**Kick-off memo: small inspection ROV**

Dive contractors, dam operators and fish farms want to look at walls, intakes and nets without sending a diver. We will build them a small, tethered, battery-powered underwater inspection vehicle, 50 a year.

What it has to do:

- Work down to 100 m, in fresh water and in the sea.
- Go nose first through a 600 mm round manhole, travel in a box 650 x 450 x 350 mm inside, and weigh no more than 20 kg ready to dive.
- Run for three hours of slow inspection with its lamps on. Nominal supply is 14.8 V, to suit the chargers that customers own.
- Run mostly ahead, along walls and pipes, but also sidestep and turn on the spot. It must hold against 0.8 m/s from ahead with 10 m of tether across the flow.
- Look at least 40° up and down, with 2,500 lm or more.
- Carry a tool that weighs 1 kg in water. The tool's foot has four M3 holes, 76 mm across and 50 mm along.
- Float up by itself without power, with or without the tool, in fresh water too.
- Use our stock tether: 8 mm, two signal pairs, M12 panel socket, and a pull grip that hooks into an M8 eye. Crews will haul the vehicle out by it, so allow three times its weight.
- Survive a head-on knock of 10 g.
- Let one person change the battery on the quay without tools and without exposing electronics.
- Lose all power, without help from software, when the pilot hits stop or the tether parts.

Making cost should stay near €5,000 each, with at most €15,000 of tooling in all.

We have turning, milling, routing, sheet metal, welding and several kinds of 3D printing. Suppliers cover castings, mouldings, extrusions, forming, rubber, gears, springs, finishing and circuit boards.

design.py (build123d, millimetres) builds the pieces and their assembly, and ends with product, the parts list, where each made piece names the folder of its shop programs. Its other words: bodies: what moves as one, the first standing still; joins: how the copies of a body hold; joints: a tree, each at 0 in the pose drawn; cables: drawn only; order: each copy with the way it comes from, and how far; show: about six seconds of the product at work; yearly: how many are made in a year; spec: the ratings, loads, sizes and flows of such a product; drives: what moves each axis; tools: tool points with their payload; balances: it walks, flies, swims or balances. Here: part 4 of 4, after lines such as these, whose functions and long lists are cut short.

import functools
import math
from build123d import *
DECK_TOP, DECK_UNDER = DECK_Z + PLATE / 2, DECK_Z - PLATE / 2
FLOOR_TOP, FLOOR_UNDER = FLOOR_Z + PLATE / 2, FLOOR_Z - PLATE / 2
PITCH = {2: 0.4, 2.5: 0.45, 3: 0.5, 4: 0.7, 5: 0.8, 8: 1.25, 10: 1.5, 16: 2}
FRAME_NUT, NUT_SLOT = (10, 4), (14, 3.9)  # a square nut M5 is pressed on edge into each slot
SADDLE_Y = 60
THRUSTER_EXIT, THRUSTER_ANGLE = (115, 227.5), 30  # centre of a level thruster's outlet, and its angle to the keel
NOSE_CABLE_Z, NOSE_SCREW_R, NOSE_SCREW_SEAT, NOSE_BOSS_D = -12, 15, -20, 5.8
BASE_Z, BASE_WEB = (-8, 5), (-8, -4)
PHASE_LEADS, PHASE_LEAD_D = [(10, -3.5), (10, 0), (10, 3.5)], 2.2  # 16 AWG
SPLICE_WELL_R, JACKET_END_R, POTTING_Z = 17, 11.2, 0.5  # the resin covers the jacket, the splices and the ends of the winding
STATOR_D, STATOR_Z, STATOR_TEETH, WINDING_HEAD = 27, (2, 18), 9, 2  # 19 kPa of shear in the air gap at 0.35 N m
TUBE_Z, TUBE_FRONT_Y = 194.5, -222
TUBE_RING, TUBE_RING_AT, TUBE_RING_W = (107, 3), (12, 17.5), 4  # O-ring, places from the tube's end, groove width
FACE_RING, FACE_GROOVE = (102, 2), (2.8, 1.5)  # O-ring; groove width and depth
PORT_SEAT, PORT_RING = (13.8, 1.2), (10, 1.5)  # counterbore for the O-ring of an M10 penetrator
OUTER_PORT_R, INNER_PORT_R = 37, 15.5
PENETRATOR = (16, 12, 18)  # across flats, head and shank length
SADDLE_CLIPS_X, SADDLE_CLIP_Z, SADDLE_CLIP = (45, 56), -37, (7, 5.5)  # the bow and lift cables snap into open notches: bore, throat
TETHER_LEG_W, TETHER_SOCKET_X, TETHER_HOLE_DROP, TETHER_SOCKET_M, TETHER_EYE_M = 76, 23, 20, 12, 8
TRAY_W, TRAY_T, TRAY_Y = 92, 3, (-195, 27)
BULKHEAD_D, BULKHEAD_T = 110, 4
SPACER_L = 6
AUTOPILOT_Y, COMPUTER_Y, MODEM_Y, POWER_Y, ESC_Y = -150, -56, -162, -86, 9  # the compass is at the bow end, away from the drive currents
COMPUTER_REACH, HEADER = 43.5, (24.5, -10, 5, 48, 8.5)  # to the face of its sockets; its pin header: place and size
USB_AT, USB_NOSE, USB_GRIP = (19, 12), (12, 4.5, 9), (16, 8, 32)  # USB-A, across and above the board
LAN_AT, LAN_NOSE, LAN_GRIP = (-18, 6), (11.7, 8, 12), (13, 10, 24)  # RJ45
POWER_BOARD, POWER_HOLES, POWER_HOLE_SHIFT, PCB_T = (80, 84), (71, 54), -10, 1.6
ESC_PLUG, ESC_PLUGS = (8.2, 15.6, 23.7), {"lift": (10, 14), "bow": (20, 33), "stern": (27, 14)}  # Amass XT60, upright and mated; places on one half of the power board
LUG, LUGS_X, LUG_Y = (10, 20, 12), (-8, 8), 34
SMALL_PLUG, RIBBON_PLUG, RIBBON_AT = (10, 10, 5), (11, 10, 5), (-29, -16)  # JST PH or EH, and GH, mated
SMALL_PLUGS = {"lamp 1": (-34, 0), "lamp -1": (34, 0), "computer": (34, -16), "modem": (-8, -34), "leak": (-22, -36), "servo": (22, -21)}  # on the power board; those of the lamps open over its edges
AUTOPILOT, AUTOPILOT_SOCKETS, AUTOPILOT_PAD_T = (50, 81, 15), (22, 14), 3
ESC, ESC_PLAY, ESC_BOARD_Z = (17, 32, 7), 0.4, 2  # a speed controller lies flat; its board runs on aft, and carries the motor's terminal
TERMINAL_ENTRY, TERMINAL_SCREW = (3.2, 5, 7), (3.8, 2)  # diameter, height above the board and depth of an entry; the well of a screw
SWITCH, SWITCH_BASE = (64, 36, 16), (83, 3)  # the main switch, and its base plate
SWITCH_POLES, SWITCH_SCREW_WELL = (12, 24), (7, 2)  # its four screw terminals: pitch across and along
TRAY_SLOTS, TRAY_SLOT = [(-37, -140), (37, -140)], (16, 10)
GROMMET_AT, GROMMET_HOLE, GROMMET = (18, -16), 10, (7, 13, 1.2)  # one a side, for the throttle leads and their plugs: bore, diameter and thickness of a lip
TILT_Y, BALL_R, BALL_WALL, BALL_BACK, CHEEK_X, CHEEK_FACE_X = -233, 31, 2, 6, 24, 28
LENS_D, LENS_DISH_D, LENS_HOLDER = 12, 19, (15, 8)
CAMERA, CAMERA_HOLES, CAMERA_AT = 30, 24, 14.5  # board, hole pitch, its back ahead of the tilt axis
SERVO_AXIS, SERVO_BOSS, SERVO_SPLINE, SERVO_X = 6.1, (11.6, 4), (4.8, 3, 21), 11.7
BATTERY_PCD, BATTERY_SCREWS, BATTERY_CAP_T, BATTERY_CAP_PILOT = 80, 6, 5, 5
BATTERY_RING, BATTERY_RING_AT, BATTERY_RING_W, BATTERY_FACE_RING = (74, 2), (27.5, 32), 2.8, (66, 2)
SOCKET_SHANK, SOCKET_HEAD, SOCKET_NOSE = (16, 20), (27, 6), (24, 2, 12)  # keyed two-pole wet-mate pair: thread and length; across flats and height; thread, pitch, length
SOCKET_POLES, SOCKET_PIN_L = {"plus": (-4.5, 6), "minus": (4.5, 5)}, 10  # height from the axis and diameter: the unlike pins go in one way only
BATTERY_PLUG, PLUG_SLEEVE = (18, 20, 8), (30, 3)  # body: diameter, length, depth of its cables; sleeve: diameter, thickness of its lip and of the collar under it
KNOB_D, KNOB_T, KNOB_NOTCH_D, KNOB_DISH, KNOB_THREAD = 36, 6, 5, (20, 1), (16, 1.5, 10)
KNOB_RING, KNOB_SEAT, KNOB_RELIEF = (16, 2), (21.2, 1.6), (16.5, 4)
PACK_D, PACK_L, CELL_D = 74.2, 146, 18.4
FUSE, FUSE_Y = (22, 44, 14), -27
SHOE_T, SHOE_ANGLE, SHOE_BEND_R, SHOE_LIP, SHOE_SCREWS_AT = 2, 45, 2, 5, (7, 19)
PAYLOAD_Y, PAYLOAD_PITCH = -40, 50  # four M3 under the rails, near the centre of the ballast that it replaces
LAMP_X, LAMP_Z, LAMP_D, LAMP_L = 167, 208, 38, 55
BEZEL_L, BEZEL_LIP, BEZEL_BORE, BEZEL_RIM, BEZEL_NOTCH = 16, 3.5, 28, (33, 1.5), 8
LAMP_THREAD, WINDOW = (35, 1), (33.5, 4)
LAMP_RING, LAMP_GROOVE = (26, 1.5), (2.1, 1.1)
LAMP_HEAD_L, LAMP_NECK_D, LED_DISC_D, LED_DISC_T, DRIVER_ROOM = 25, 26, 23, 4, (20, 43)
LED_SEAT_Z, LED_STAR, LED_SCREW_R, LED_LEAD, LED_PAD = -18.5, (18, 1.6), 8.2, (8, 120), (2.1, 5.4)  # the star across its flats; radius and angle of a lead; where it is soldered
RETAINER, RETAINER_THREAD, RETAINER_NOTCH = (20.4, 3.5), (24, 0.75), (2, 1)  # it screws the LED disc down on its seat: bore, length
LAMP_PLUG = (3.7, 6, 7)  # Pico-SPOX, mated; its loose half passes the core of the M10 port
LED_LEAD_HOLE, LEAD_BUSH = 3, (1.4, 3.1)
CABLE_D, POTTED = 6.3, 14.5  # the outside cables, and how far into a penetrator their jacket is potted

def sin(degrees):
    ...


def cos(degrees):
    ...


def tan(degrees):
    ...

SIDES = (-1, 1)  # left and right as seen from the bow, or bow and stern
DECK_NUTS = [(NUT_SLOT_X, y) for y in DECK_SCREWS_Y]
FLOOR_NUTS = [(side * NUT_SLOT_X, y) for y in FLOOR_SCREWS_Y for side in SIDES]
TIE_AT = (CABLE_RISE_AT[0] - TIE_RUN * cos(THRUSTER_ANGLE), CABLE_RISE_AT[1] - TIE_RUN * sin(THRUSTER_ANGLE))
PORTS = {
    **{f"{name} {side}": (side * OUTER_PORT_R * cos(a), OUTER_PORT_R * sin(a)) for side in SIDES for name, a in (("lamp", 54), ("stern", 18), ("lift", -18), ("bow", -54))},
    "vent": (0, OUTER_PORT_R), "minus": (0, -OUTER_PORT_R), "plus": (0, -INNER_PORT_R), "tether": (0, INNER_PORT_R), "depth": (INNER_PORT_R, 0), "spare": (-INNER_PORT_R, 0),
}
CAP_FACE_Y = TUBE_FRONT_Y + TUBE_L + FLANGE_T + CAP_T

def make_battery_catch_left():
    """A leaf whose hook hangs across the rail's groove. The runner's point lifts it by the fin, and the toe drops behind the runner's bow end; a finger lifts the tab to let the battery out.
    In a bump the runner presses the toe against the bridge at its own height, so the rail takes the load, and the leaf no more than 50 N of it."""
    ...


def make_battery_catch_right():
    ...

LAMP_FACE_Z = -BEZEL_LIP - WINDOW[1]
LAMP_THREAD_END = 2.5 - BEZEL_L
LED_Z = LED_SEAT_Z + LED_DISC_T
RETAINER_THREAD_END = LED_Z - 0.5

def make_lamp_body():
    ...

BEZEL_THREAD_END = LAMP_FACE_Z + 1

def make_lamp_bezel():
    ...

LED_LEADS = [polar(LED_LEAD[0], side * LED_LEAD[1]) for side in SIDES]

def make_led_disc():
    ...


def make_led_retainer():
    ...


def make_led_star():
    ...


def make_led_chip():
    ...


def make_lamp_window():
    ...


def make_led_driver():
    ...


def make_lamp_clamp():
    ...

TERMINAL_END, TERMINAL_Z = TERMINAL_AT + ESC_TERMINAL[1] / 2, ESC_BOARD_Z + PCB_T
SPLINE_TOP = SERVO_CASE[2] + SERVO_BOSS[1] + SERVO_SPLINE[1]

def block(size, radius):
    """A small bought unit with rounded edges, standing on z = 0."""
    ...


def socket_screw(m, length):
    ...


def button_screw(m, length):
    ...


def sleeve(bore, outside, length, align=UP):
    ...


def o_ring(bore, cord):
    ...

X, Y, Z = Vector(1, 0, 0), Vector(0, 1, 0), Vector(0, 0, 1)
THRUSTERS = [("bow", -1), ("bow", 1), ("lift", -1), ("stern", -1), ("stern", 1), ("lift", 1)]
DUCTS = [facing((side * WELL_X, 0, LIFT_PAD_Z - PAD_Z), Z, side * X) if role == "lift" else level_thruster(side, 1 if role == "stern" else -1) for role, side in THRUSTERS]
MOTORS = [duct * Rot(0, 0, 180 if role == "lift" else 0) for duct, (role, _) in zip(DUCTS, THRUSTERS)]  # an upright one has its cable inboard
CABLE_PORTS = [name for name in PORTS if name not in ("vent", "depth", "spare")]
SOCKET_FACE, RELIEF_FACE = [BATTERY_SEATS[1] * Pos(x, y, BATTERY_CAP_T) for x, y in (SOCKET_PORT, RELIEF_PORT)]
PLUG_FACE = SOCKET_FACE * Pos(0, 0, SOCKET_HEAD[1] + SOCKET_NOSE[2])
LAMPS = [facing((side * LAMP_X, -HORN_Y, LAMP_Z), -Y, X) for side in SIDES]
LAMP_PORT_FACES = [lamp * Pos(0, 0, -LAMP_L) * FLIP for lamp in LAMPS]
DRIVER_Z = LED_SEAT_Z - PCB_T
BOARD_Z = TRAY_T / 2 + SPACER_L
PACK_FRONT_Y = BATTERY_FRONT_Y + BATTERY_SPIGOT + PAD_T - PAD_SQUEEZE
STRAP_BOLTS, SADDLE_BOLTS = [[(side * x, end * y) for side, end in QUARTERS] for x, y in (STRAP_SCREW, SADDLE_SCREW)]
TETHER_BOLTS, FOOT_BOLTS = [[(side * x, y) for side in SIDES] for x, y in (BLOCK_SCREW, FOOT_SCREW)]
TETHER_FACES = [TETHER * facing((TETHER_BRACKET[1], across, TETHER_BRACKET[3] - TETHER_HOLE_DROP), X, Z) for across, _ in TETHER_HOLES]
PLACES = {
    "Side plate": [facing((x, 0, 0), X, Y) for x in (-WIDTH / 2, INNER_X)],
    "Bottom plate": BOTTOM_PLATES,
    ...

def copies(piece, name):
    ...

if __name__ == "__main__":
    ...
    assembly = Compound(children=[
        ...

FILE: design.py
        *copies(make_battery_catch_left(), "Battery catch left"),  # Battery catch left
        *copies(make_battery_catch_right(), "Battery catch right"),  # Battery catch right
        *copies(button_screw(3, 6), "Catch screw"),  # Catch screw
        *copies(make_lamp_body(), "Lamp body"),  # Lamp body
        *copies(make_lamp_bezel(), "Lamp bezel"),  # Lamp bezel
        *copies(make_lamp_window(), "Lamp window"),  # Lamp window
        *copies(o_ring(*LAMP_RING), "Lamp O-ring"),  # Lamp O-ring
        *copies(make_led_disc(), "LED disc"),  # LED disc
        *copies(make_led_retainer(), "LED retainer"),  # LED retainer
        *copies(sleeve(*LEAD_BUSH, LED_DISC_T), "Lead bush"),  # Lead bush
        *copies(make_led_star(), "LED star"),  # LED star
        *copies(make_led_chip(), "LED chip"),  # LED chip
        *copies(socket_screw(2, 5), "LED screw"),  # LED screw
        *copies(make_led_driver(), "LED driver"),  # LED driver
        *copies(block(LAMP_PLUG, 0.5), "Lamp plug"),  # Lamp plug
        *copies(make_lamp_clamp(), "Lamp clamp"),  # Lamp clamp
        *copies(socket_screw(3, 20), "Pinch screw"),  # Pinch screw
        *copies(button_screw(4, 20), "Lamp screw"),  # Lamp screw
    ])


# ---- Pieces ----

def made(name, material, finish, **more):
    return {name: {"folder": name.lower().replace(" ", "_"), "material": material, "finish": finish, **more}}


def unit(what, material, finish, grams, **more):
    return {"bought": what, "material": material, "finish": finish, "grams": grams, **more}


def stainless(standard):
    return {"bought": standard, "material": "stainless steel 316", "finish": "stainless steel"}


def seal(size):
    return {"bought": f"ORING {size[0]}x{size[1]}", "material": "rubber NBR", "finish": "black rubber"}


def thread(male, d, pitch, top, bottom):
    return {"male": male, "d": d, "pitch": pitch, "from": [0, 0, top], "to": [0, 0, bottom]}


ALLOY, ANODISED, POLY, NYLON = "aluminium 6061-T6", "#151517 anodised", "#1c1c1e plastic", "#0e0e10 plastic"
M10_SHANK = [thread(True, 10, 1.5, 0, -PENETRATOR[2])]
MOTOR = "frameless outrunner motor, 9 slots 12 poles, epoxy-potted, 6 to 20 V 25 A 350 W"
SERVO_UNIT = "hobby servo micro 13 g, metal gears, 0.18 N m"
LED = "LED 1500 lm 12 V 15 W on a 20 mm metal-core star"
BATTERY_PLUG_UNIT = "wet-mate cable connector with locking sleeve, two unlike pins, keyed, 100 A"

PIECES = {
    **made("Side plate", "HDPE", POLY), **made("Bottom plate", "HDPE", POLY), **made("Deck panel", "HDPE", POLY), **made("Saddle", "HDPE", POLY),
    **made("Ballast", "stainless steel 316", "stainless steel"),
    **made("Tube strap", "stainless steel 316", "stainless steel"),
    **made("Strap liner", "rubber EPDM", "black rubber"),
    **made("Mount block", ALLOY, ANODISED),
    **made("Tether bracket", "stainless steel 316", "stainless steel"),
    **made("Cover", "ASA", "#fa4608 plastic"), **made("Cover block", "ASA", "#fa4608 plastic"),
    **made("Notch wall left", "ASA", "#fa4608 plastic"), **made("Notch wall right", "ASA", "#fa4608 plastic"),
    **made("Foam block", "foam", "#d9cf9a plastic"), **made("Spine foam", "foam", "#d9cf9a plastic"), **made("Side foam", "foam", "#d9cf9a plastic"),  # rigid closed-cell polyurethane, 200 kg/m3
    **made("Duct", "PC", NYLON), **made("Duct lip", "PA12", NYLON), **made("Stator base", "PA12", NYLON), **made("Nose cone", "PA12", NYLON),
    **made("Propeller right", "PA12", NYLON), **made("Propeller left", "PA12", NYLON),
    **made("Bearing tube", ALLOY, ANODISED), **made("Rotor base", ALLOY, ANODISED), **made("Shaft", "stainless steel 316", "stainless steel"), **made("Shaft collar", ALLOY, ANODISED),
    **made("Electronics tube", ALLOY, ANODISED), **made("Tube flange", ALLOY, ANODISED), **made("Dome ring", ALLOY, ANODISED), **made("Rear cap", ALLOY, ANODISED),
    **made("Dome", "acrylic", "clear"), **made("Cap bracket", "aluminium 5052-H32", ANODISED),
    **made("Camera bulkhead", "PA12", NYLON), **made("Camera cradle", "PA12", NYLON),
    **made("Tray plate", "aluminium 5052-H32", "aluminium"), **made("Heat sink", ALLOY, "aluminium"),
    **made("Autopilot pad", "foam", "grey foam"),
    **made("Power board", "FR4", "green"),
    **made("Battery tube", ALLOY, ANODISED), **made("Battery flange", ALLOY, ANODISED), **made("Battery rear cap", ALLOY, ANODISED),
    **made("Battery front cap", ALLOY, ANODISED, threads=[thread(False, *KNOB_THREAD[:2], BATTERY_CAP_T - KNOB_RELIEF[1], -BATTERY_CAP_PILOT)]),
    **made("Battery vent plug", "acetal (POM)", POLY, threads=[thread(True, *KNOB_THREAD[:2], -2.5, -KNOB_THREAD[2])]),
    **made("Battery pad", "foam", "grey foam"), **made("Battery spacer", "PA12", NYLON),
    **made("Battery shoe left", "stainless steel 316", "stainless steel"), **made("Battery shoe right", "stainless steel 316", "stainless steel"),
    **made("Battery rail left", ALLOY, ANODISED), **made("Battery rail", ALLOY, ANODISED),
    **made("Battery catch left", "stainless spring steel 301", "stainless steel", flexible=True), **made("Battery catch right", "stainless spring steel 301", "stainless steel", flexible=True),
    **made("Lamp body", ALLOY, ANODISED, threads=[thread(True, *LAMP_THREAD, LAMP_FACE_Z, LAMP_THREAD_END), thread(False, *RETAINER_THREAD, LAMP_FACE_Z, RETAINER_THREAD_END)]),
    **made("LED retainer", ALLOY, ANODISED, threads=[thread(True, *RETAINER_THREAD, RETAINER[1], 0)]),
    **made("Lamp bezel", ALLOY, ANODISED, threads=[thread(False, *LAMP_THREAD, BEZEL_THREAD_END, 0.3 - BEZEL_L)]),
    **made("LED disc", ALLOY, "aluminium"), **made("Lamp clamp", "acetal (POM)", POLY),

    "Motor stator": unit(MOTOR, "electrical steel and copper in epoxy", "#b5651d plastic", 74),
    "Motor rotor": unit(MOTOR, "coated steel and neodymium", "blackened steel", 52),
    "Motor potting": unit("two-part marine epoxy potting resin, poured", "epoxy resin", "black plastic", 5),
    "Sleeve bearing": unit("flanged plain bush 4 x 5.5 x 4, flange 9.5, plastic", "filled pa6 with solid lubricant", "dark grey plastic", 0.12),
    "Servo case": unit(SERVO_UNIT, "pa6, glass-filled", "black plastic", 12.7),
    "Servo output": unit(SERVO_UNIT, "brass", "brass", 0.7, threads=[thread(False, 2, 0.4, SPLINE_TOP, SPLINE_TOP - SERVO_SPLINE[1] - 1)]),
    "Servo horn": unit("two-armed horn for a 21-tooth spline, 18 long", "PA6", "black plastic", 0.2),
    "Pivot screw": unit("shoulder screw 4 x 8, M3, A2", "stainless steel 304", "stainless steel", 1.7, threads=[thread(True, 3, 0.5, 0, -5)]),
    "Camera module": unit("USB camera module 1080p 5 V 1 W, M12 mount", "FR4", "black plastic", 8, threads=[thread(False, LENS_D, 0.5, LENS_HOLDER[1], LENS_HOLDER[1] - 5)]),
    "Camera lens": unit("M12 lens 2.9 mm, 110 degrees", "glass and aluminium", "dark grey paint", 4, threads=[thread(True, LENS_D, 0.5, 0, -4)]),
    "Computer": unit("single-board computer 85 x 56, 5 V 6 W", "FR4", "#1d7a3c plastic", 50),
    "Tether modem": unit("two-wire tether modem board, 5 V 2.5 W, with JST sockets", "FR4", "#1b4f9c plastic", 30),
    "Autopilot": unit("autopilot with inertial unit and compass, 5 V 1.5 W, 8 PWM outputs", "ABS", "dark grey plastic", 38),
    "Speed controller": unit("reversible brushless speed controller 7 to 26 V 30 A, with a three-pole 32 A screw terminal for the motor", "FR4 in shrink sleeve", "#1f5fbf plastic", 16),
    "Tray grommet": unit("open grommet, bore 7, for a 10 mm hole in 3 mm sheet", "rubber EPDM", "black rubber", 0.4),
    "Gap pad": unit("thermal gap pad 32 x 17 x 1.5, tacky on both faces, 3 W/mK", "silicone rubber", "grey rubber", 2.2),
    "Main switch": unit("solid-state main switch 100 A 30 V with soft start and current sensor, on while its isolated input is fed with 5 to 24 V, 10 mA", "aluminium and FR4", "black plastic", 70),
    "USB plug": unit("USB plug, USB-A, moulded on the camera's lead", "PVC", "black plastic", 6),
    "Ethernet plug": unit("RJ45 plug with boot, moulded on its lead", "PC", "grey plastic", 4),
    "Lamp plug": unit("Pico-SPOX connector pair, 3 ways, keyed, 2.5 A a contact", "PA6", "white plastic", 0.2),
    "Drive plug": unit("XT60 connector pair, keyed, 30 A continuous", "PA6", "#e8c21a plastic", 7),
    "Battery terminal": unit("M4 board terminal with ring lug, 85 A", "brass", "brass", 9),
    "Signal plug": unit("JST PH connector pair, keyed, 2 A a contact", "PA6", "white plastic", 0.6),
    "Servo plug": unit("JST EH connector pair, 3 ways, keyed, 3 A a contact", "PA6", "white plastic", 0.6),
    "Ribbon plug": unit("JST GH connector pair, 6 ways, keyed", "PA6", "white plastic", 0.5),
    "Leak probe": unit("leak probe with sponge tip", "FR4", "#d8d060 plastic", 1),
    "Penetrator": unit("potted cable penetrator M10 for 6.3 mm cable", "anodised aluminium", ANODISED, 9, threads=M10_SHANK),
    "Vent plug": unit("enclosure vent plug M10", "anodised aluminium", ANODISED, 11, threads=M10_SHANK),
    "Depth sensor": unit("depth and temperature sensor 30 bar, I2C 3.3 V, M10", "anodised aluminium", "#b3261e paint", 12, threads=M10_SHANK),
    "Blank plug": unit("blank penetrator M10", "anodised aluminium", ANODISED, 9, threads=M10_SHANK),
    "Locking cord": unit("nylon locking cord 2 mm with handle", "PA6", "black plastic", 1.7, flexible=True),
    "Tether socket": unit("wet-mate panel connector moulded on its cable, 4 contacts, M12", "brass and neoprene", "black rubber", 40, threads=[thread(True, TETHER_SOCKET_M, 1.75, 0, -14)]),
    "Battery socket": unit("wet-mate bulkhead connector, two shrouded unlike contacts, keyed, 100 A, M16", "stainless steel and neoprene", "black rubber", 60,
                           threads=[thread(True, SOCKET_SHANK[0], PITCH[16], 0, -SOCKET_SHANK[1]), thread(True, *SOCKET_NOSE[:2], SOCKET_HEAD[1] + SOCKET_NOSE[2], SOCKET_HEAD[1])]),
    "Battery plug": unit(BATTERY_PLUG_UNIT, "brass and neoprene", "black rubber", 18),
    "Plug sleeve": unit(BATTERY_PLUG_UNIT, "acetal (POM)", "#b3261e plastic", 7, threads=[thread(False, *SOCKET_NOSE[:2], 0, 2 - SOCKET_NOSE[2])]),
    "Relief valve": unit("pressure relief valve M10, opens outward at 1 bar", "anodised aluminium", ANODISED, 12, threads=M10_SHANK),
    "Tether eye": unit("eye bolt DIN580 M8, 140 kg, stainless A4", "stainless steel 316", "stainless steel", 47, threads=[thread(True, TETHER_EYE_M, PITCH[8], 0, -13)]),
    "Cable tie": unit("cable tie 2.5 x 100, nylon, 80 N", "PA6", "black plastic", 0.3, flexible=True),
    "Battery pack": unit("lithium-ion battery 4S6P 18650, 14.8 V 18 Ah 266 Wh, 90 A, with protection board and thermistor", "lithium-ion cells", "#2456b8 plastic", 1150),
    "Fuse holder": unit("MIDI fuse 100 A 32 V in its holder", "PA6", "black plastic", 25),
    # The lamps are cooled by the water round their bodies; in air the driver dims them.
    "LED star": unit(LED, "aluminium", "white paint", 1.3), "LED chip": unit(LED, "copper-clad ceramic and silicone", "#f5e614 plastic", 0.2),
    "LED driver": unit("round LED driver 10 to 20 V, 1.25 A, dimmable, with thermal cut-back", "FR4", "#1d7a3c plastic", 2),
    "Lamp window": unit("toughened glass disc 33.5 x 4", "glass", "clear", 9),
    "Board spacer": unit("male-female hexagon standoff M2.5 x 6 + 4, 5 across flats, brass", "brass", "brass", 1, threads=[thread(True, 2.5, 0.45, 0, -4), thread(False, 2.5, 0.45, SPACER_L, SPACER_L - 5)]),
    "Frame nut": unit("square nut M5, 10 x 10 x 4, A4", "stainless steel 316", "stainless steel", 2.6, threads=[thread(False, 5, 0.8, FRAME_NUT[1], 0)]),
    "Lead bush": unit("silicone sleeve 1.4 x 3.1, cut to 4", "silicone rubber", "white rubber", 0.03),
    "Arm screw": unit("countersunk thread-forming screw 2.5 x 10, A4", "stainless steel 316", "stainless steel", 0.35, threads=[thread(True, 2.5, -1.1, -2, -10)]),

    **{name: {"bought": "INSERT M3x5"} for name in ("Cover insert", "Pad insert", "Pivot insert")},
    "Tube O-ring": seal(TUBE_RING), "Face O-ring": seal(FACE_RING), "Port O-ring": seal(PORT_RING), "Battery O-ring": seal(BATTERY_RING),
    "Battery face O-ring": seal(BATTERY_FACE_RING), "Plug O-ring": seal(KNOB_RING), "Lamp O-ring": seal(LAMP_RING),
    # Machine screws without a lock nut have a nylon locking patch, since liquid thread-locker would crack the ducts and the dome
    **{name: stainless(standard) for name, standard in {
        "Frame screw": "ISO7380 M5x30", "Ballast screw": "ISO4762 M4x16", "Strap screw": "ISO4762 M4x35", "Saddle screw": "ISO4762 M4x35", "Washer M4": "ISO7089 M4", "Lock nut M4": "ISO10511 M4",
        "Block screw": "ISO4762 M4x20", "Bracket screw": "ISO4762 M4x25", "Eye nut": "ISO7040 M8", "Socket nut": "ISO4035 M12", "Cover screw": "ISO4762 M3x16",
        "Shaft clip": "DIN6799 3.2", "Propeller screw": "ISO7380 M3x6", "Collar screw": "ISO4026 M2.5x3", "Nose screw": "TAPPING 2.9x19", "Thruster screw": "ISO7380 M3x16", "Lift washer": "ISO7089 M3", "Lift screw": "ISO7380 M3x18",
        "Dome screw": "ISO4762 M3x12", "Ear screw": "ISO4762 M2.5x12", "Cap screw": "ISO4762 M3x14", "Arch screw": "ISO4762 M3x18", "Port nut": "ISO4035 M10", "Tray screw": "TAPPING 2.9x9.5",
        "Flange dowel": "ISO2338 3x10", "Sink screw": "ISO4762 M3x12", "Switch screw": "ISO7380 M3x8", "Lid screw": "ISO7380 M3x8", "Battery socket nut": "ISO4035 M16",
        "Board screw": "ISO4762 M2.5x5", "Servo screw": "TAPPING 2.2x9.5", "Horn screw": "ISO4762 M2x6", "Camera screw": "TAPPING 2.2x6.5", "Battery cap screw": "ISO4762 M2.5x10",
        "Shoe screw": "ISO7380 M3x10", "Rail screw": "ISO7380 M3x20", "Catch screw": "ISO7380 M3x6", "LED screw": "ISO4762 M2x5", "Pinch screw": "ISO4762 M3x20", "Lamp screw": "ISO7380 M4x20",
    }.items()},
}


# ---- Bodies, joins and the order of assembly ----

def xyz(vector):
    return [round(v, 3) for v in Vector(vector)]


def point(place, *at):
    return (place * Pos(*at)).position


def axis_of(place):
    return place.z_axis.direction


def share(name, k, groups):
    """The numbers of those copies that belong to the k-th of several like groups."""
    each = len(PLACES[name]) // groups
    return range(k * each + 1, (k + 1) * each + 1)


def named(name, numbers=None):
    return [f"{name}-{n}" for n in numbers or range(1, len(PLACES[name]) + 1)]


def put(name, numbers=None, way=1, travel=60, **more):
    """Steps that bring copies in from a direction, or against their own z (1) or along it (-1)."""
    steps = {}
    for n in numbers or range(1, len(PLACES[name]) + 1):
        towards = way if isinstance(way, Vector) else axis_of(PLACES[name][n - 1]) * way
        steps.setdefault(tuple(xyz(towards)), []).append(f"{name}-{n}")
    return [{"put": names, "from": list(towards), "travel": travel, **more} for towards, names in steps.items()]


def first(name, n=1):
    return [{"put": [f"{name}-{n}"]}]


def group(name, *steps):
    return [{"group": name, "steps": [step for some in steps for step in some]}]


def bring(name, *path):
    if len(path) > 1:
        return [{"put": [f"@{name}"], "path": [xyz(move) for move in path]}]
    return [{"put": [f"@{name}"], "from": xyz(path[0].normalized()), "travel": round(path[0].length)}]


def propeller(k):
    return ("Propeller right", k + 1) if k < 3 else ("Propeller left", k - 2)


def thruster_steps(k):
    own, flow = lambda name: share(name, k, 6), axis_of(DUCTS[k])
    hand, n = propeller(k)
    rotor = group(f"rotor {k + 1}", first("Rotor base", k + 1), put("Shaft", own("Shaft"), -1), put("Shaft clip", own("Shaft clip"), -MOTORS[k].x_axis.direction, 20),
                  put("Motor rotor", own("Motor rotor"), -1), put(hand, [n]), put("Propeller screw", own("Propeller screw")))
    motor = group(f"motor {k + 1}", first("Stator base", k + 1), put("Bearing tube", own("Bearing tube")), put("Motor stator", own("Motor stator")), [{"put": [f"Motor potting-{k + 1}"], "in_place": "poured"}],
                  put("Sleeve bearing", own("Sleeve bearing")), bring(f"rotor {k + 1}", flow * 60), put("Shaft collar", own("Shaft collar"), -1), put("Collar screw", own("Collar screw")), put("Nose cone", own("Nose cone"), -1), put("Nose screw", own("Nose screw")))
    return rotor + motor + group(f"thruster {k + 1}", first("Duct", k + 1), put("Duct lip", own("Duct lip"), -1), put("Pad insert", own("Pad insert")), bring(f"motor {k + 1}", flow * -60), put("Arm screw", own("Arm screw")))


def lamp_steps(k):
    """The penetrator is screwed in first; its cores reach out at the front, and are plugged into the driver as the LED goes in."""
    own, port = lambda name: share(name, k, 2), len(PLACES["Penetrator"]) - 1 + k
    led = group(f"LED {k + 1}", first("LED disc", k + 1), put("Lead bush", own("Lead bush")), put("LED driver", own("LED driver"), -1), put("Lamp plug", own("Lamp plug")),
                [{"put": [f"LED star-{k + 1}", f"LED chip-{k + 1}"], "from": [0, -1, 0], "travel": 40}], put("LED screw", own("LED screw")))
    return led + group(f"lamp {k + 1}", first("Lamp body", k + 1), put("Lamp clamp", own("Lamp clamp"), Y), put("Pinch screw", own("Pinch screw")), put("Port O-ring", [IN_BATTERY + 1 + k]), put("Penetrator", [port]),
                       bring(f"LED {k + 1}", Y * -60), *[put(name, own(name)) for name in ("LED retainer", "Lamp O-ring", "Lamp window", "Lamp bezel")])


def flange_steps(k, flange, rings, face_ring):
    return [*first(flange, k + 1), *put(rings, share(rings, k, 2), -1), *put(face_ring, [k + 1])]


CAP_PORT_COUNT, CABLE_PORT_COUNT = len(PORTS), len(CABLE_PORTS)
IN_CAP, IN_BATTERY = range(1, CAP_PORT_COUNT + 1), CAP_PORT_COUNT + 1
FLOOR_SCREWS = [n for n, place in enumerate(PLACES["Frame screw"], 1) if place.position.Z < DECK_UNDER]
DECK_SCREWS = [n for n, place in enumerate(PLACES["Frame screw"], 1) if place.position.Z > DECK_UNDER]
NUT_SEATS = [(name, n) for name, nuts in (("Bottom plate", FLOOR_NUTS), ("Deck panel", DECK_NUTS)) for n in range(1, len(PLACES[name]) + 1) for _ in nuts]
HANDS = ("left", "right")


def plate_steps(name, n):
    """A plate with its nuts pressed in."""
    nuts = [k for k, seat in enumerate(NUT_SEATS, 1) if seat == (name, n)]
    return group(f"{name.lower()} {n}", first(name, n), put("Frame nut", nuts, axis_of(PLACES[name][n - 1])))


def bolt_steps(screw, bolts):
    """M4 screws down through the deck at these places, with their washers and lock nuts."""
    on = lambda name: [n for n, place in enumerate(PLACES[name], 1) if (round(place.position.X), round(place.position.Y)) in bolts]
    washers = lambda above: [step for step in put("Washer M4", on("Washer M4"), travel=20) if (step["from"][2] > 0) == above]
    return washers(True) + put(screw, on(screw)) + washers(False) + put("Lock nut M4", on("Lock nut M4"), travel=20)


ORDER = [
    *[step for k in range(6) for step in thruster_steps(k)],
    *lamp_steps(0), *lamp_steps(1),
    *[step for name, n in dict.fromkeys(NUT_SEATS) for step in plate_steps(name, n)],
    *group("camera", first("Camera cradle"), put("Camera module", way=-1), put("Camera screw"), put("Camera lens")),
    *group("camera mount", first("Camera bulkhead"), put("Pivot insert"), [{"put": ["Servo case-1", "Servo output-1"], "from": [1, 0, 0], "travel": 80}], put("Servo screw"), put("Servo horn"),
           bring("camera", X * 3, Y * -60), put("Horn screw"), put("Pivot screw"), put("Leak probe")),
    *group("power board", first("Power board"), put("Drive plug"), put("Battery terminal"), put("Signal plug"), put("Servo plug"), put("Ribbon plug")),
    *group("tray", first("Tray plate"), put("Tray grommet"), put("Board spacer"), put("Computer"), put("Tether modem"), bring("power board", Z * -60), put("Board screw"), put("Autopilot pad"), put("Autopilot"),
           put("USB plug"), put("Ethernet plug")),
    *group("heat sink", first("Heat sink"), put("Gap pad"), put("Speed controller"), put("Main switch"), put("Switch screw")),
    *group("dome", flange_steps(0, "Tube flange", "Tube O-ring", "Face O-ring"), put("Flange dowel", [1]), put("Dome"), put("Dome ring", travel=80), put("Dome screw")),
    *[step for n in (1, 2) for step in group(f"strap {n}", first("Tube strap", n), put("Strap liner", [n], -Z, 90))],
    *group("battery front", flange_steps(0, "Battery flange", "Battery O-ring", "Battery face O-ring"), put("Battery front cap"), put("Battery cap screw", share("Battery cap screw", 0, 2)),
           put("Plug O-ring", [1]), put("Battery vent plug")),
    *group("battery cap", first("Battery rear cap"), put("Plug O-ring", [2]), put("Battery socket"), put("Battery socket nut"), put("Port O-ring", [IN_BATTERY]), put("Relief valve"), put("Port nut", [IN_BATTERY])),
    *group("battery rear", flange_steps(1, "Battery flange", "Battery O-ring", "Battery face O-ring"), bring("battery cap", Y * 60), put("Battery cap screw", share("Battery cap screw", 1, 2))),
    *group("pack", first("Battery pack"), put("Battery pad", [1], -Y), put("Battery pad", [2], Y), put("Battery spacer", travel=80), put("Fuse holder", way=Y, travel=80)),
    *[step for k, (hand, rail) in enumerate(zip(HANDS, ("Battery rail left", "Battery rail")), 1) for step in group(f"rail {k}", first(rail), put(f"Battery catch {hand}"), put("Catch screw", [k]))],
    *group("battery", first("Battery tube"), bring("battery front", Y * -60), bring("pack", Y * 300), bring("battery rear", Y * 60),
           *[put(f"Battery shoe {hand}", way=Vector(side * sin(SHOE_ANGLE), 0, -cos(SHOE_ANGLE))) for hand, side in zip(HANDS, SIDES)], put("Shoe screw")),
    *group("cover", first("Cover"), put("Cover block", way=-1), put("Cover insert"), put("Foam block", range(1, 5), -Z, 140), put("Foam block", (5, 6), -Z, 140), put("Spine foam", way=-Z, travel=140),
           put("Side foam", way=-Z, travel=140), *[put(f"Notch wall {hand}", way=-Z, travel=140) for hand in HANDS]),
    *first("Side plate"),
    *bring("bottom plate 1", X * 60), *bring("bottom plate 2", X * 60), *put("Side plate", [2]), *put("Frame screw", FLOOR_SCREWS),
    *put("Ballast", way=-1), *put("Ballast screw"),
    *bring("rail 1", Z * 60), *bring("rail 2", Z * 60), *put("Rail screw"),
    *[step for n in range(1, 5) for step in bring(f"deck panel {n}", Z * 160)], *put("Frame screw", DECK_SCREWS),
    *[step for end, name in zip(SIDES, named("Saddle")) for step in ({"put": [name], "path": [xyz(Y * -end * SADDLE_Y), xyz(Z * 200)]}, *bolt_steps("Saddle screw", [(x, y) for x, y in SADDLE_BOLTS if y * end > 0]))],

    *[step for k, (role, side) in enumerate(THRUSTERS) for step in bring(f"thruster {k + 1}", Z * 180 if role == "lift" else Y * (180 if role == "stern" else -180))],
    *put("Thruster screw"), *put("Lift washer"), *put("Lift screw"),
    *bring("lamp 1", Y * -100), *bring("lamp 2", Y * -100), *put("Lamp screw"),
    *put("Tether bracket", way=Y, travel=90), *bolt_steps("Bracket screw", TETHER_BOLTS), *put("Tether eye"), *put("Eye nut"), *put("Tether socket"), *put("Socket nut"),
    # Thrusters, lamps and tether socket come with a penetrator potted on their cable; these go into the rear cap only now, above the deck.
    # Their cores are screwed into the terminals once the cap bracket stands on the deck, and then the tube slides on over the saddles from the bow.
    # For service the cover, straps, block screws and rear cord come off, and the tube slides off again: saddles, cap, tray and cables stay bolted to the deck.
    *group("rear cap", first("Rear cap"), put("Port O-ring", IN_CAP), put("Penetrator", range(1, CABLE_PORT_COUNT + 1)), put("Vent plug"), put("Depth sensor"), put("Blank plug"), put("Port nut", IN_CAP)),
    *group("electronics", flange_steps(1, "Tube flange", "Tube O-ring", "Face O-ring"), put("Flange dowel", [2]), bring("rear cap", Y * 90), put("Cap screw"), put("Cap bracket"), put("Arch screw"),
           bring("heat sink", Y * -90), put("Sink screw"), bring("tray", Z * 100), put("Lid screw"), bring("camera mount", Y * -60), put("Tray screw")),
    *bring("electronics", Z * 200), *bolt_steps("Bracket screw", FOOT_BOLTS),
    *group("electronics tube", first("Electronics tube"), bring("dome", Y * -90), [{"put": ["Locking cord-1"], "in_place": "threaded"}],
           *[put("Mount block", [n], X * side) for n, side in enumerate(SIDES, 1)], put("Ear screw")),
    *bring("electronics tube", Y * -380), {"put": ["Locking cord-2"], "in_place": "threaded"}, *put("Block screw", travel=30),
    *bring("strap 1", Z * 130), *bring("strap 2", Z * 130), *bolt_steps("Strap screw", STRAP_BOLTS),
    *[{"put": [name], "in_place": "tied"} for name in named("Cable tie")],
    *bring("cover", Z * 140), *put("Cover screw", travel=30),
    *bring("battery", Y * -460), {"put": ["Battery plug-1", "Plug sleeve-1"], "from": [0, 1, 0], "travel": 30},
]

JOINS = [
    *[["Cover-1", name, "glue"] for name in named("Cover block") + named("Foam block", range(1, 5)) + named("Spine foam") + named("Side foam") + named("Notch wall left") + named("Notch wall right")],
    *[[f"Foam block-{n}", f"Foam block-{n + 2}", "glue"] for n in (3, 4)],
    *[[bush, f"LED disc-{k + 1}", "press"] for k in range(2) for bush in named("Lead bush", share("Lead bush", k, 2))],
    *[[insert, f"Cover block-{n}", "press"] for n, insert in enumerate(named("Cover insert"), 1)],
    *[[tie, f"Deck panel-{n}", "tie"] for n, tie in enumerate(named("Cable tie"), 1)],
    *[join for k in range(6) for join in (
        *[[insert, f"Duct-{k + 1}", "press"] for insert in named("Pad insert", share("Pad insert", k, 6))],
        *[[bush, f"Bearing tube-{k + 1}", "press"] for bush in named("Sleeve bearing", share("Sleeve bearing", k, 6))], [f"Bearing tube-{k + 1}", f"Stator base-{k + 1}", "press"],
        [f"Duct lip-{k + 1}", f"Duct-{k + 1}", "glue"], [f"Motor stator-{k + 1}", f"Bearing tube-{k + 1}", "glue"], [f"Motor potting-{k + 1}", f"Stator base-{k + 1}", "glue"],
        [f"Motor rotor-{k + 1}", f"Rotor base-{k + 1}", "glue"], [f"Shaft-{k + 1}", f"Rotor base-{k + 1}", "press"])],
    *[join for n in (1, 2) for join in ([f"LED chip-{n}", f"LED star-{n}", "solder"], [f"LED driver-{n}", f"LED disc-{n}", "glue"], [f"Lamp plug-{n}", f"LED driver-{n}", "solder"],
                                        [f"Lamp clamp-{n}", f"Lamp body-{n}", "clamp"], [f"Flange dowel-{n}", f"Tube flange-{n}", "press"])],
    *[[name, "Power board-1", "solder"] for name in named("Drive plug") + named("Battery terminal") + named("Signal plug") + named("Servo plug") + named("Ribbon plug")],
    *[[pad, name, "glue"] for pad, controller in zip(named("Gap pad"), named("Speed controller")) for name in ("Heat sink-1", controller)],
    *[join for n in (1, 2) for join in ([f"Strap liner-{n}", f"Tube strap-{n}", "glue"], [f"Battery pad-{n}", "Battery pack-1", "glue"], [f"Battery pad-{n}", "Battery tube-1", "press"])],
    ["Battery spacer-1", "Battery pad-2", "glue"], ["Autopilot pad-1", "Tray plate-1", "glue"], ["Autopilot-1", "Autopilot pad-1", "glue"], ["Leak probe-1", "Camera bulkhead-1", "glue"],
    ["Fuse holder-1", "Battery spacer-1", "glue"], ["Pivot insert-1", "Camera bulkhead-1", "press"], ["USB plug-1", "Computer-1", "press"], ["Ethernet plug-1", "Computer-1", "press"],
]

SHAFTS = [f"{role} {'starboard' if side < 0 else 'port'}" for role, side in THRUSTERS]
BODIES = {
    "frame": [],
    **{f"{shaft} rotor": [*[copy for name in ("Motor rotor", "Rotor base", "Shaft", "Shaft clip", "Propeller screw", "Shaft collar", "Collar screw") for copy in named(name, share(name, k, 6))], "%s-%d" % propeller(k)] for k, shaft in enumerate(SHAFTS)},
    "camera": [copy for name in ("Camera cradle", "Camera module", "Camera lens", "Camera screw", "Servo output", "Servo horn", "Horn screw") for copy in named(name)],
}


# ---- Cables ----

def cable(d, finish, corners, start_on="frame"):
    """A cable through corners, each rounded to a little over three diameters."""
    corners = [Vector(c) for c in corners]
    ways = [(b - a).normalized() for a, b in zip(corners, corners[1:])]
    through = [(corners[0], ways[0])]
    for corner, before, after in zip(corners[1:], ways, ways[1:]):
        reach = 3.1 * d * tan(before.get_angle(after) / 2)
        through += [stop for stop in ((corner - before * reach, before), (corner + after * reach, after)) if (stop[0] - through[-1][0]).length > 1]
    through.append((corners[-1], ways[-1]))
    return {"d": d, "finish": finish, "through": [["frame" if k else start_on, xyz(at), xyz(way)] for k, (at, way) in enumerate(through)]}


def wire(d, finish, *corners, **more):
    """A lead inside the electronics tube, with heights from its axis."""
    return cable(d, finish, [(x, y, TUBE_Z + z) for x, y, z in corners], **more)


def into_port(name, turn_y):
    x, z = PORTS[name]
    return [(x, turn_y, TUBE_Z + z), (x, CAP_FACE_Y + PENETRATOR[1] - POTTED, TUBE_Z + z)]


def out_of_port(name, turn_y=66):
    x, z = PORTS[name]
    return [(x, CAP_FACE_Y - PENETRATOR[2] + POTTED, z), (x, turn_y, z)]


UNDER_DECK = DECK_UNDER - CABLE_D / 2 - 0.1
PLUG_Z = -BOARD_Z - PCB_T - 2.6
THROTTLE_Z, THROTTLE_END_Z = 4, 7  # along the tray, and at the autopilot
ESC_LEADS = {"bow": (22, 18), "lift": (12.8, 16.3), "stern": (27, 19.7)}  # where supply and throttle leave the bow end of each controller
SWITCH_FRONT, SWITCH_BACK, SWITCH_Z, LOOP_X = ESC_Y - SWITCH[1] / 2, ESC_Y + SWITCH[1] / 2, -31, -11
AUTOPILOT_BACK, AUTOPILOT_TOP = AUTOPILOT_Y + AUTOPILOT[1] / 2, TRAY_T / 2 + AUTOPILOT_PAD_T + AUTOPILOT[2]
BOARD_TOP, OVER_BOARDS = BOARD_Z + PCB_T, 29
SLOT_X, SLOT_Y = TRAY_SLOTS[1]


def thruster_cables(k):
    role, side = THRUSTERS[k]
    start = point(MOTORS[k], JACKET_END_R, 0, NOSE_CABLE_Z)
    (bow_x, lift_x), clip_z = [side * x for x in SADDLE_CLIPS_X], DECK_UNDER + SADDLE_CLIP_Z
    past_tie = lambda run, end: (side * (TIE_AT[0] - run * cos(THRUSTER_ANGLE)), end * (TIE_AT[1] - run * sin(THRUSTER_ANGLE)), UNDER_DECK)
    way = {
        "bow": [(start.X, start.Y, UNDER_DECK), past_tie(30, -1), (bow_x, -90, clip_z), (bow_x, 130, clip_z), *into_port(f"bow {side}", 130)],
        "stern": [(start.X, start.Y, UNDER_DECK), past_tie(19, 1), (side * 42, 190, UNDER_DECK), *into_port(f"stern {side}", 190)],
        "lift": [(side * 104, 0, start.Z), (side * 72, 0, clip_z), (lift_x, 25, clip_z), (lift_x, 140, clip_z), *into_port(f"lift {side}", 140)],
    }[role]
    plug_x, plug_y, plug_z = side * ESC_PLUGS[role][0], POWER_Y + ESC_PLUGS[role][1], -BOARD_TOP - ESC_PLUG[2]
    on_controller = lambda y, z: point(PLACES["Speed controller"][k], 0, y, z) - Z * TUBE_Z
    entry, nose, (supply_x, throttle_x) = on_controller(TERMINAL_END, TERMINAL_Z + TERMINAL_ENTRY[1]), on_controller(-ESC[1] / 2, ESC[2] / 2), [side * x for x in ESC_LEADS[role]]
    return [
        *[cable(PHASE_LEAD_D, f"{colour} plastic", [point(MOTORS[k], x, y, z) for z in (NOSE_CABLE_Z, STATOR_Z[0] - WINDING_HEAD)]) for (x, y), colour in zip(PHASE_LEADS, ("blue", "green", "white"))],
        cable(CABLE_D, "black rubber", [start, *way]),
        wire(4.8, "blue plastic", *out_of_port(f"{role} {side}", 67), entry + Y * 9, entry),
        wire(4, "red plastic", (plug_x, plug_y, plug_z), (plug_x, plug_y, plug_z - 12.5), (supply_x, -27, plug_z - 12.5), (supply_x, -27, nose.Z), (supply_x, nose.Y, nose.Z)),
        wire(1.2, "white plastic", (throttle_x, nose.Y, nose.Z), *[(throttle_x, GROMMET_AT[1], z) for z in (nose.Z, THROTTLE_Z)], (throttle_x, AUTOPILOT_BACK + 9, THROTTLE_Z),
             *[(throttle_x, AUTOPILOT_BACK + ahead, THROTTLE_END_Z) for ahead in (3, 0)]),
    ]


def lamp_cables(k, side):
    lamp, (plug_x, plug_y), star_z = LAMPS[k], SMALL_PLUGS[f"lamp {side}"], LED_Z + LED_STAR[1]
    return [
        *[cable(1, "yellow plastic", [point(lamp, x, y, DRIVER_Z), point(lamp, x, y, star_z + 3.2), *[point(lamp, LED_PAD[0], s * LED_PAD[1], z) for z in (star_z + 3.2, star_z)]]) for s, (x, y) in zip(SIDES, LED_LEADS)],
        cable(2.5, "black plastic", [point(lamp, 0, 0, PENETRATOR[2] - POTTED - LAMP_L), point(lamp, 0, 0, DRIVER_Z - LAMP_PLUG[2])]),
        cable(CABLE_D, "black rubber", [point(LAMP_PORT_FACES[k], 0, 0, PENETRATOR[1] - POTTED), (side * LAMP_X, -198, LAMP_Z), (side * 62, -160, 222), (side * 62, 132, 222), *into_port(f"lamp {side}", 132)]),
        wire(2.5, "white plastic", *out_of_port(f"lamp {side}", 68), (side * 38, 52, 18), (side * 50, 30, 6), (side * 50, -30, PLUG_Z), (side * 50, POWER_Y + plug_y, PLUG_Z), (side * SMALL_PLUG[0] / 2 - plug_x, POWER_Y + plug_y, PLUG_Z)),
    ]


def battery_cables(k, pole, finish, turn_y):
    side, height = -SIDES[k], SOCKET_POLES[pole][0]
    start, inside = point(PLUG_FACE, 0, height, BATTERY_PLUG[1] - BATTERY_PLUG[2]), point(SOCKET_FACE, 0, height, -SOCKET_SHANK[1])
    pack_y, lug_z, pair_x = PACK_FRONT_Y + PACK_L, -BOARD_TOP - 9, side * SWITCH_POLES[0] / 2
    if pole == "plus":
        fuse = lambda end: point(PLACES["Fuse holder"][0], 0, end * FUSE[1] / 2, FUSE[2] - 3)
        feed = [cable(5, finish, [(0, pack_y, fuse(1).Z), fuse(1)]), cable(5, finish, [fuse(-1), fuse(-1) + Y * 8, inside - Y * 16, inside])]
    else:
        feed = [cable(5, finish, [(0, pack_y, inside.Z), inside])]
    return [*feed, cable(CABLE_D, "black rubber", [start, (0, turn_y, start.Z), *into_port(pole, turn_y)]),
            wire(5, finish, *out_of_port(pole, 68), (pair_x, 40, SWITCH_Z), (pair_x, SWITCH_BACK, SWITCH_Z)),
            wire(5, finish, (pair_x, SWITCH_FRONT, SWITCH_Z), (pair_x, -16, SWITCH_Z), (-LUGS_X[k], -36, lug_z), (-LUGS_X[k], POWER_Y + LUG_Y + LUG[1] / 2, lug_z))]


def small_plug(name, end):
    x, y = SMALL_PLUGS[name]
    return (-x, POWER_Y + y + end * SMALL_PLUG[1] / 2, PLUG_Z)


def onto(x, y, z):
    """The last corners of a lead that comes down into a socket."""
    return [(x, y, OVER_BOARDS), (x, y, z)]


def onto_autopilot(side, row):
    return onto(side * AUTOPILOT_SOCKETS[0] / 2, AUTOPILOT_Y + (1.5 - row) * AUTOPILOT_SOCKETS[1], AUTOPILOT_TOP - 3)


def onto_header(along):
    return onto(HEADER[0], COMPUTER_Y + HEADER[1] + along, BOARD_TOP + HEADER[4])


def through_slot(x, y, start_z, end_z):
    """Through one of the tray's two slots, x from the tube's axis and y from the slot's middle."""
    return [(x, SLOT_Y + y, start_z), (x, SLOT_Y + y, end_z)]


TETHER_END = point(TETHER_FACES[1], 0, 0, -14)
SERVO_PLUG = small_plug("servo", 1)
MODEM_Z = -BOARD_TOP - 6
USB_END, LAN_END = [(x, COMPUTER_Y + COMPUTER_REACH + grip[2], BOARD_TOP + z) for (x, z), grip in ((USB_AT, USB_GRIP), (LAN_AT, LAN_GRIP))]

# Rails
#   14.8 V, 75 A at most: battery pack (90 A; its protection resets itself), 100 A fuse, keyed two-pole wet-mate plug (100 A), 8 mm2 leads through the rear cap,
#     main switch (100 A), terminals of the power board (85 A). The main switch measures the whole current, and by it the autopilot scales all throttles down to the limit.
#   5 V, 3 A: step-down converter on the power board, for computer, autopilot, tether modem, camera and servo.
#   3.3 V, 0.1 A: from the autopilot, for the depth sensor.
# Loads and inputs
#   Six thruster motors, 25 A peak each: a 30 A speed controller each (supply by an XT60 plug, throttle lead to the autopilot), three-core 6.3 mm cable to its screw terminal. Sensorless: no encoder, no brake.
#   Two lamps, 1.1 A each: a driver in the lamp, fed and dimmed from a fused plug of the power board.
#   Tilt servo, 0.8 A stalled, with its own potentiometer: 5 V from its own plug of the power board, which fits no lamp's socket, pulses from the autopilot by the ribbon. Camera: USB of the computer.
#   Depth sensor: I2C of the autopilot. Battery current: a lead from the main switch to the autopilot. Leak probe and battery voltage: power board, then its ribbon to the autopilot.
#   Tether: one pair from the stern socket to the modem, Ethernet from there to the computer, a serial lead to the autopilot.
# Stop: the tether's second pair is the loop of the main switch, fed with 12 V from the pilot's end only. The stop button there opens it, as does a parted or unplugged tether, and all power is cut
#   without any software; so the battery plug is never worked under load. Disarming, or loss of the link, sets all six speed controllers to neutral.
CABLES = [
    *[run for k in range(6) for run in thruster_cables(k)],
    *[run for k, side in enumerate(SIDES) for run in lamp_cables(k, side)],
    *battery_cables(0, "plus", "red plastic", 208), *battery_cables(1, "minus", "black plastic", 200),
    cable(CABLE_D, "yellow rubber", [TETHER_END, (TETHER_END.X, 190, TETHER_END.Z), *into_port("tether", 128)]),
    wire(2, "yellow plastic", *out_of_port("tether"), (0, 52, OVER_BOARDS + 3), (0, 5, OVER_BOARDS + 2), (SLOT_X - 4, -20, OVER_BOARDS + 1), (SLOT_X + 2, -50, 14), *through_slot(SLOT_X + 2, -3, 14, -8), (SLOT_X, MODEM_Y + 8, MODEM_Z), (23, MODEM_Y + 8, MODEM_Z)),
    wire(2, "yellow plastic", *out_of_port("tether", 71), (-8, 66, -8), (LOOP_X, 45, SWITCH_Z), (LOOP_X, SWITCH_BACK, SWITCH_Z)),
    wire(1.5, "white plastic", (-SWITCH[0] / 2 + 4, SWITCH_FRONT, SWITCH_Z), (-SWITCH[0] / 2 + 4, -15, SWITCH_Z), (-40, -24, -24), (-40, -125, -24), *through_slot(-SLOT_X + 2, -3, -24, OVER_BOARDS), *onto_autopilot(-1, 2)),
    wire(2, "grey plastic", (-23, MODEM_Y + 8, MODEM_Z), (-SLOT_X, MODEM_Y + 8, MODEM_Z), *through_slot(-SLOT_X - 2, -3, -8, LAN_END[2]), (-SLOT_X - 2, LAN_END[1] + 9, LAN_END[2]), (LAN_END[0], LAN_END[1] + 9, LAN_END[2]), LAN_END),
    wire(2, "red plastic", small_plug("computer", -1), (-34, -112, PLUG_Z), (-30, -120, -18), *through_slot(-SLOT_X + 2, 3, -18, OVER_BOARDS - 6), (-30, -105, OVER_BOARDS - 5), *onto_header(-21)),
    wire(2, "red plastic", small_plug("modem", -1), (-SMALL_PLUGS["modem"][0], MODEM_Y + 26, PLUG_Z)),
    wire(2, "white plastic", (-RIBBON_AT[0], POWER_Y + RIBBON_AT[1] - RIBBON_PLUG[1] / 2, PLUG_Z), (-RIBBON_AT[0], -112, PLUG_Z), (28, -120, -18), *through_slot(SLOT_X - 2, 3, -18, OVER_BOARDS), *onto_autopilot(1, 1)),
    wire(1.5, "black plastic", *onto_header(-12)[::-1], *onto_autopilot(1, 0)),
    wire(2, "black plastic", (-8, TILT_Y - CAMERA_AT, 0), (-8, TILT_Y + 12, 0), (-8, TILT_Y + 28, 13), (-8, -190, 26), (-2, -165, 36), (USB_END[0], 0, 36), (USB_END[0], USB_END[1] + 9, 36),
         (USB_END[0], USB_END[1] + 9, USB_END[2]), USB_END, start_on="camera"),
    wire(1.1, "orange plastic", (0.8, TILT_Y - SERVO_AXIS, 3), (0.8, TILT_Y - 10.5, 3), (-6.3, TILT_Y - 10.5, 4), (-5.5, TILT_Y + 12, 6), (-5.2, TILT_Y + 28, 17), (-5.2, -191, 31), *through_slot(-SLOT_X - 2.5, 4, 32, -25),
         (SERVO_PLUG[0], SERVO_PLUG[1] + 6, -25), (SERVO_PLUG[0], SERVO_PLUG[1] + 6, PLUG_Z), SERVO_PLUG),
    wire(1.5, "white plastic", (INNER_PORT_R, CAP_FACE_Y - PENETRATOR[2], 0), (INNER_PORT_R, 71, 0), (6, 62, 13), (0, 46, OVER_BOARDS - 1), (0, 10, OVER_BOARDS - 1), *onto_autopilot(-1, 0)),
    wire(1.2, "white plastic", (0, TRAY_Y[0] + 8, 3 - BULKHEAD_D / 2), (0, -175, 3 - BULKHEAD_D / 2), (-SMALL_PLUGS["leak"][0] + 4, -142, -22), (-SMALL_PLUGS["leak"][0] + 2, -132, PLUG_Z - 1), (-SMALL_PLUGS["leak"][0] + 2, small_plug("leak", -1)[1], PLUG_Z - 1)),
]


def spin(turns, *roles):
    """Degrees for the propellers of these roles, ahead or down: left-hand ones turn the other way, and the bow pair runs in reverse."""
    return {shaft: 360 * turns * (-1 if k < 3 else 1) * (-1 if role == "bow" else 1) for k, (shaft, (role, _)) in enumerate(zip(SHAFTS, THRUSTERS)) if role in roles}


product = {
    "name": "Small inspection ROV",
    "yearly": 50,
    "pieces": PIECES,
    "bodies": BODIES,
    "joins": JOINS,
    "joints": [
        *[{"name": shaft, "type": "hinge", "on": "frame", "moves": f"{shaft} rotor", "at": xyz(point(place, 0, 0, BASE_Z[1])), "axis": xyz(axis_of(place))} for shaft, place in zip(SHAFTS, MOTORS)],
        {"name": "camera tilt", "type": "hinge", "on": "frame", "moves": "camera", "at": [0, TILT_Y, TUBE_Z], "axis": [1, 0, 0], "range": [-45, 45]},
    ],
    "drives": [
        *[{"joint": shaft, "by": [f"Motor stator-{k}", f"Motor rotor-{k}"], "rated": 0.35, "peak": 0.6, "speed": 3800 * 6} for k, shaft in enumerate(SHAFTS, 1)],
        {"joint": "camera tilt", "by": ["Servo case-1", "Servo output-1"], "rated": 0.06, "peak": 0.18, "speed": 60},
    ],
    "tools": [{"on": "Battery rail-1", "at": [0, PAYLOAD_Y, FLOOR_TOP], "payload_kg": 1}],
    "balances": True,
    "cables": CABLES,
    "order": ORDER,
    "show": [
        {"light": True, "seconds": 0.5},
        {"move": spin(3, "lift"), "seconds": 1.2, "steady": True},
        {"move": {**spin(4, "bow", "stern"), **spin(4, "lift"), "camera tilt": 45}, "seconds": 1.6, "steady": True},
        {"move": {**spin(8, "bow", "stern"), **spin(6, "lift"), "camera tilt": -45}, "seconds": 1.8, "steady": True},
        {"move": {**spin(6, "bow", "stern"), **spin(3, "lift"), "camera tilt": 0}, "seconds": 1.2, "steady": True},
    ],
    "spec": {
        "size": [400, 580, 307],
        "grams": 14500,
        "volts": 14.8,
        "ip": 68,
        "run_hours": 3,
        "loads": [
            {"on": "Tether eye-1", "newtons": 480, "way": [0, 1, 0]},  # three times the vehicle's weight, hoisted by its tether
            {"on": "Battery tube-1", "newtons": 300, "way": [0, -1, 0]},  # the battery in a head-on bump of 10 g
        ],
    },
}
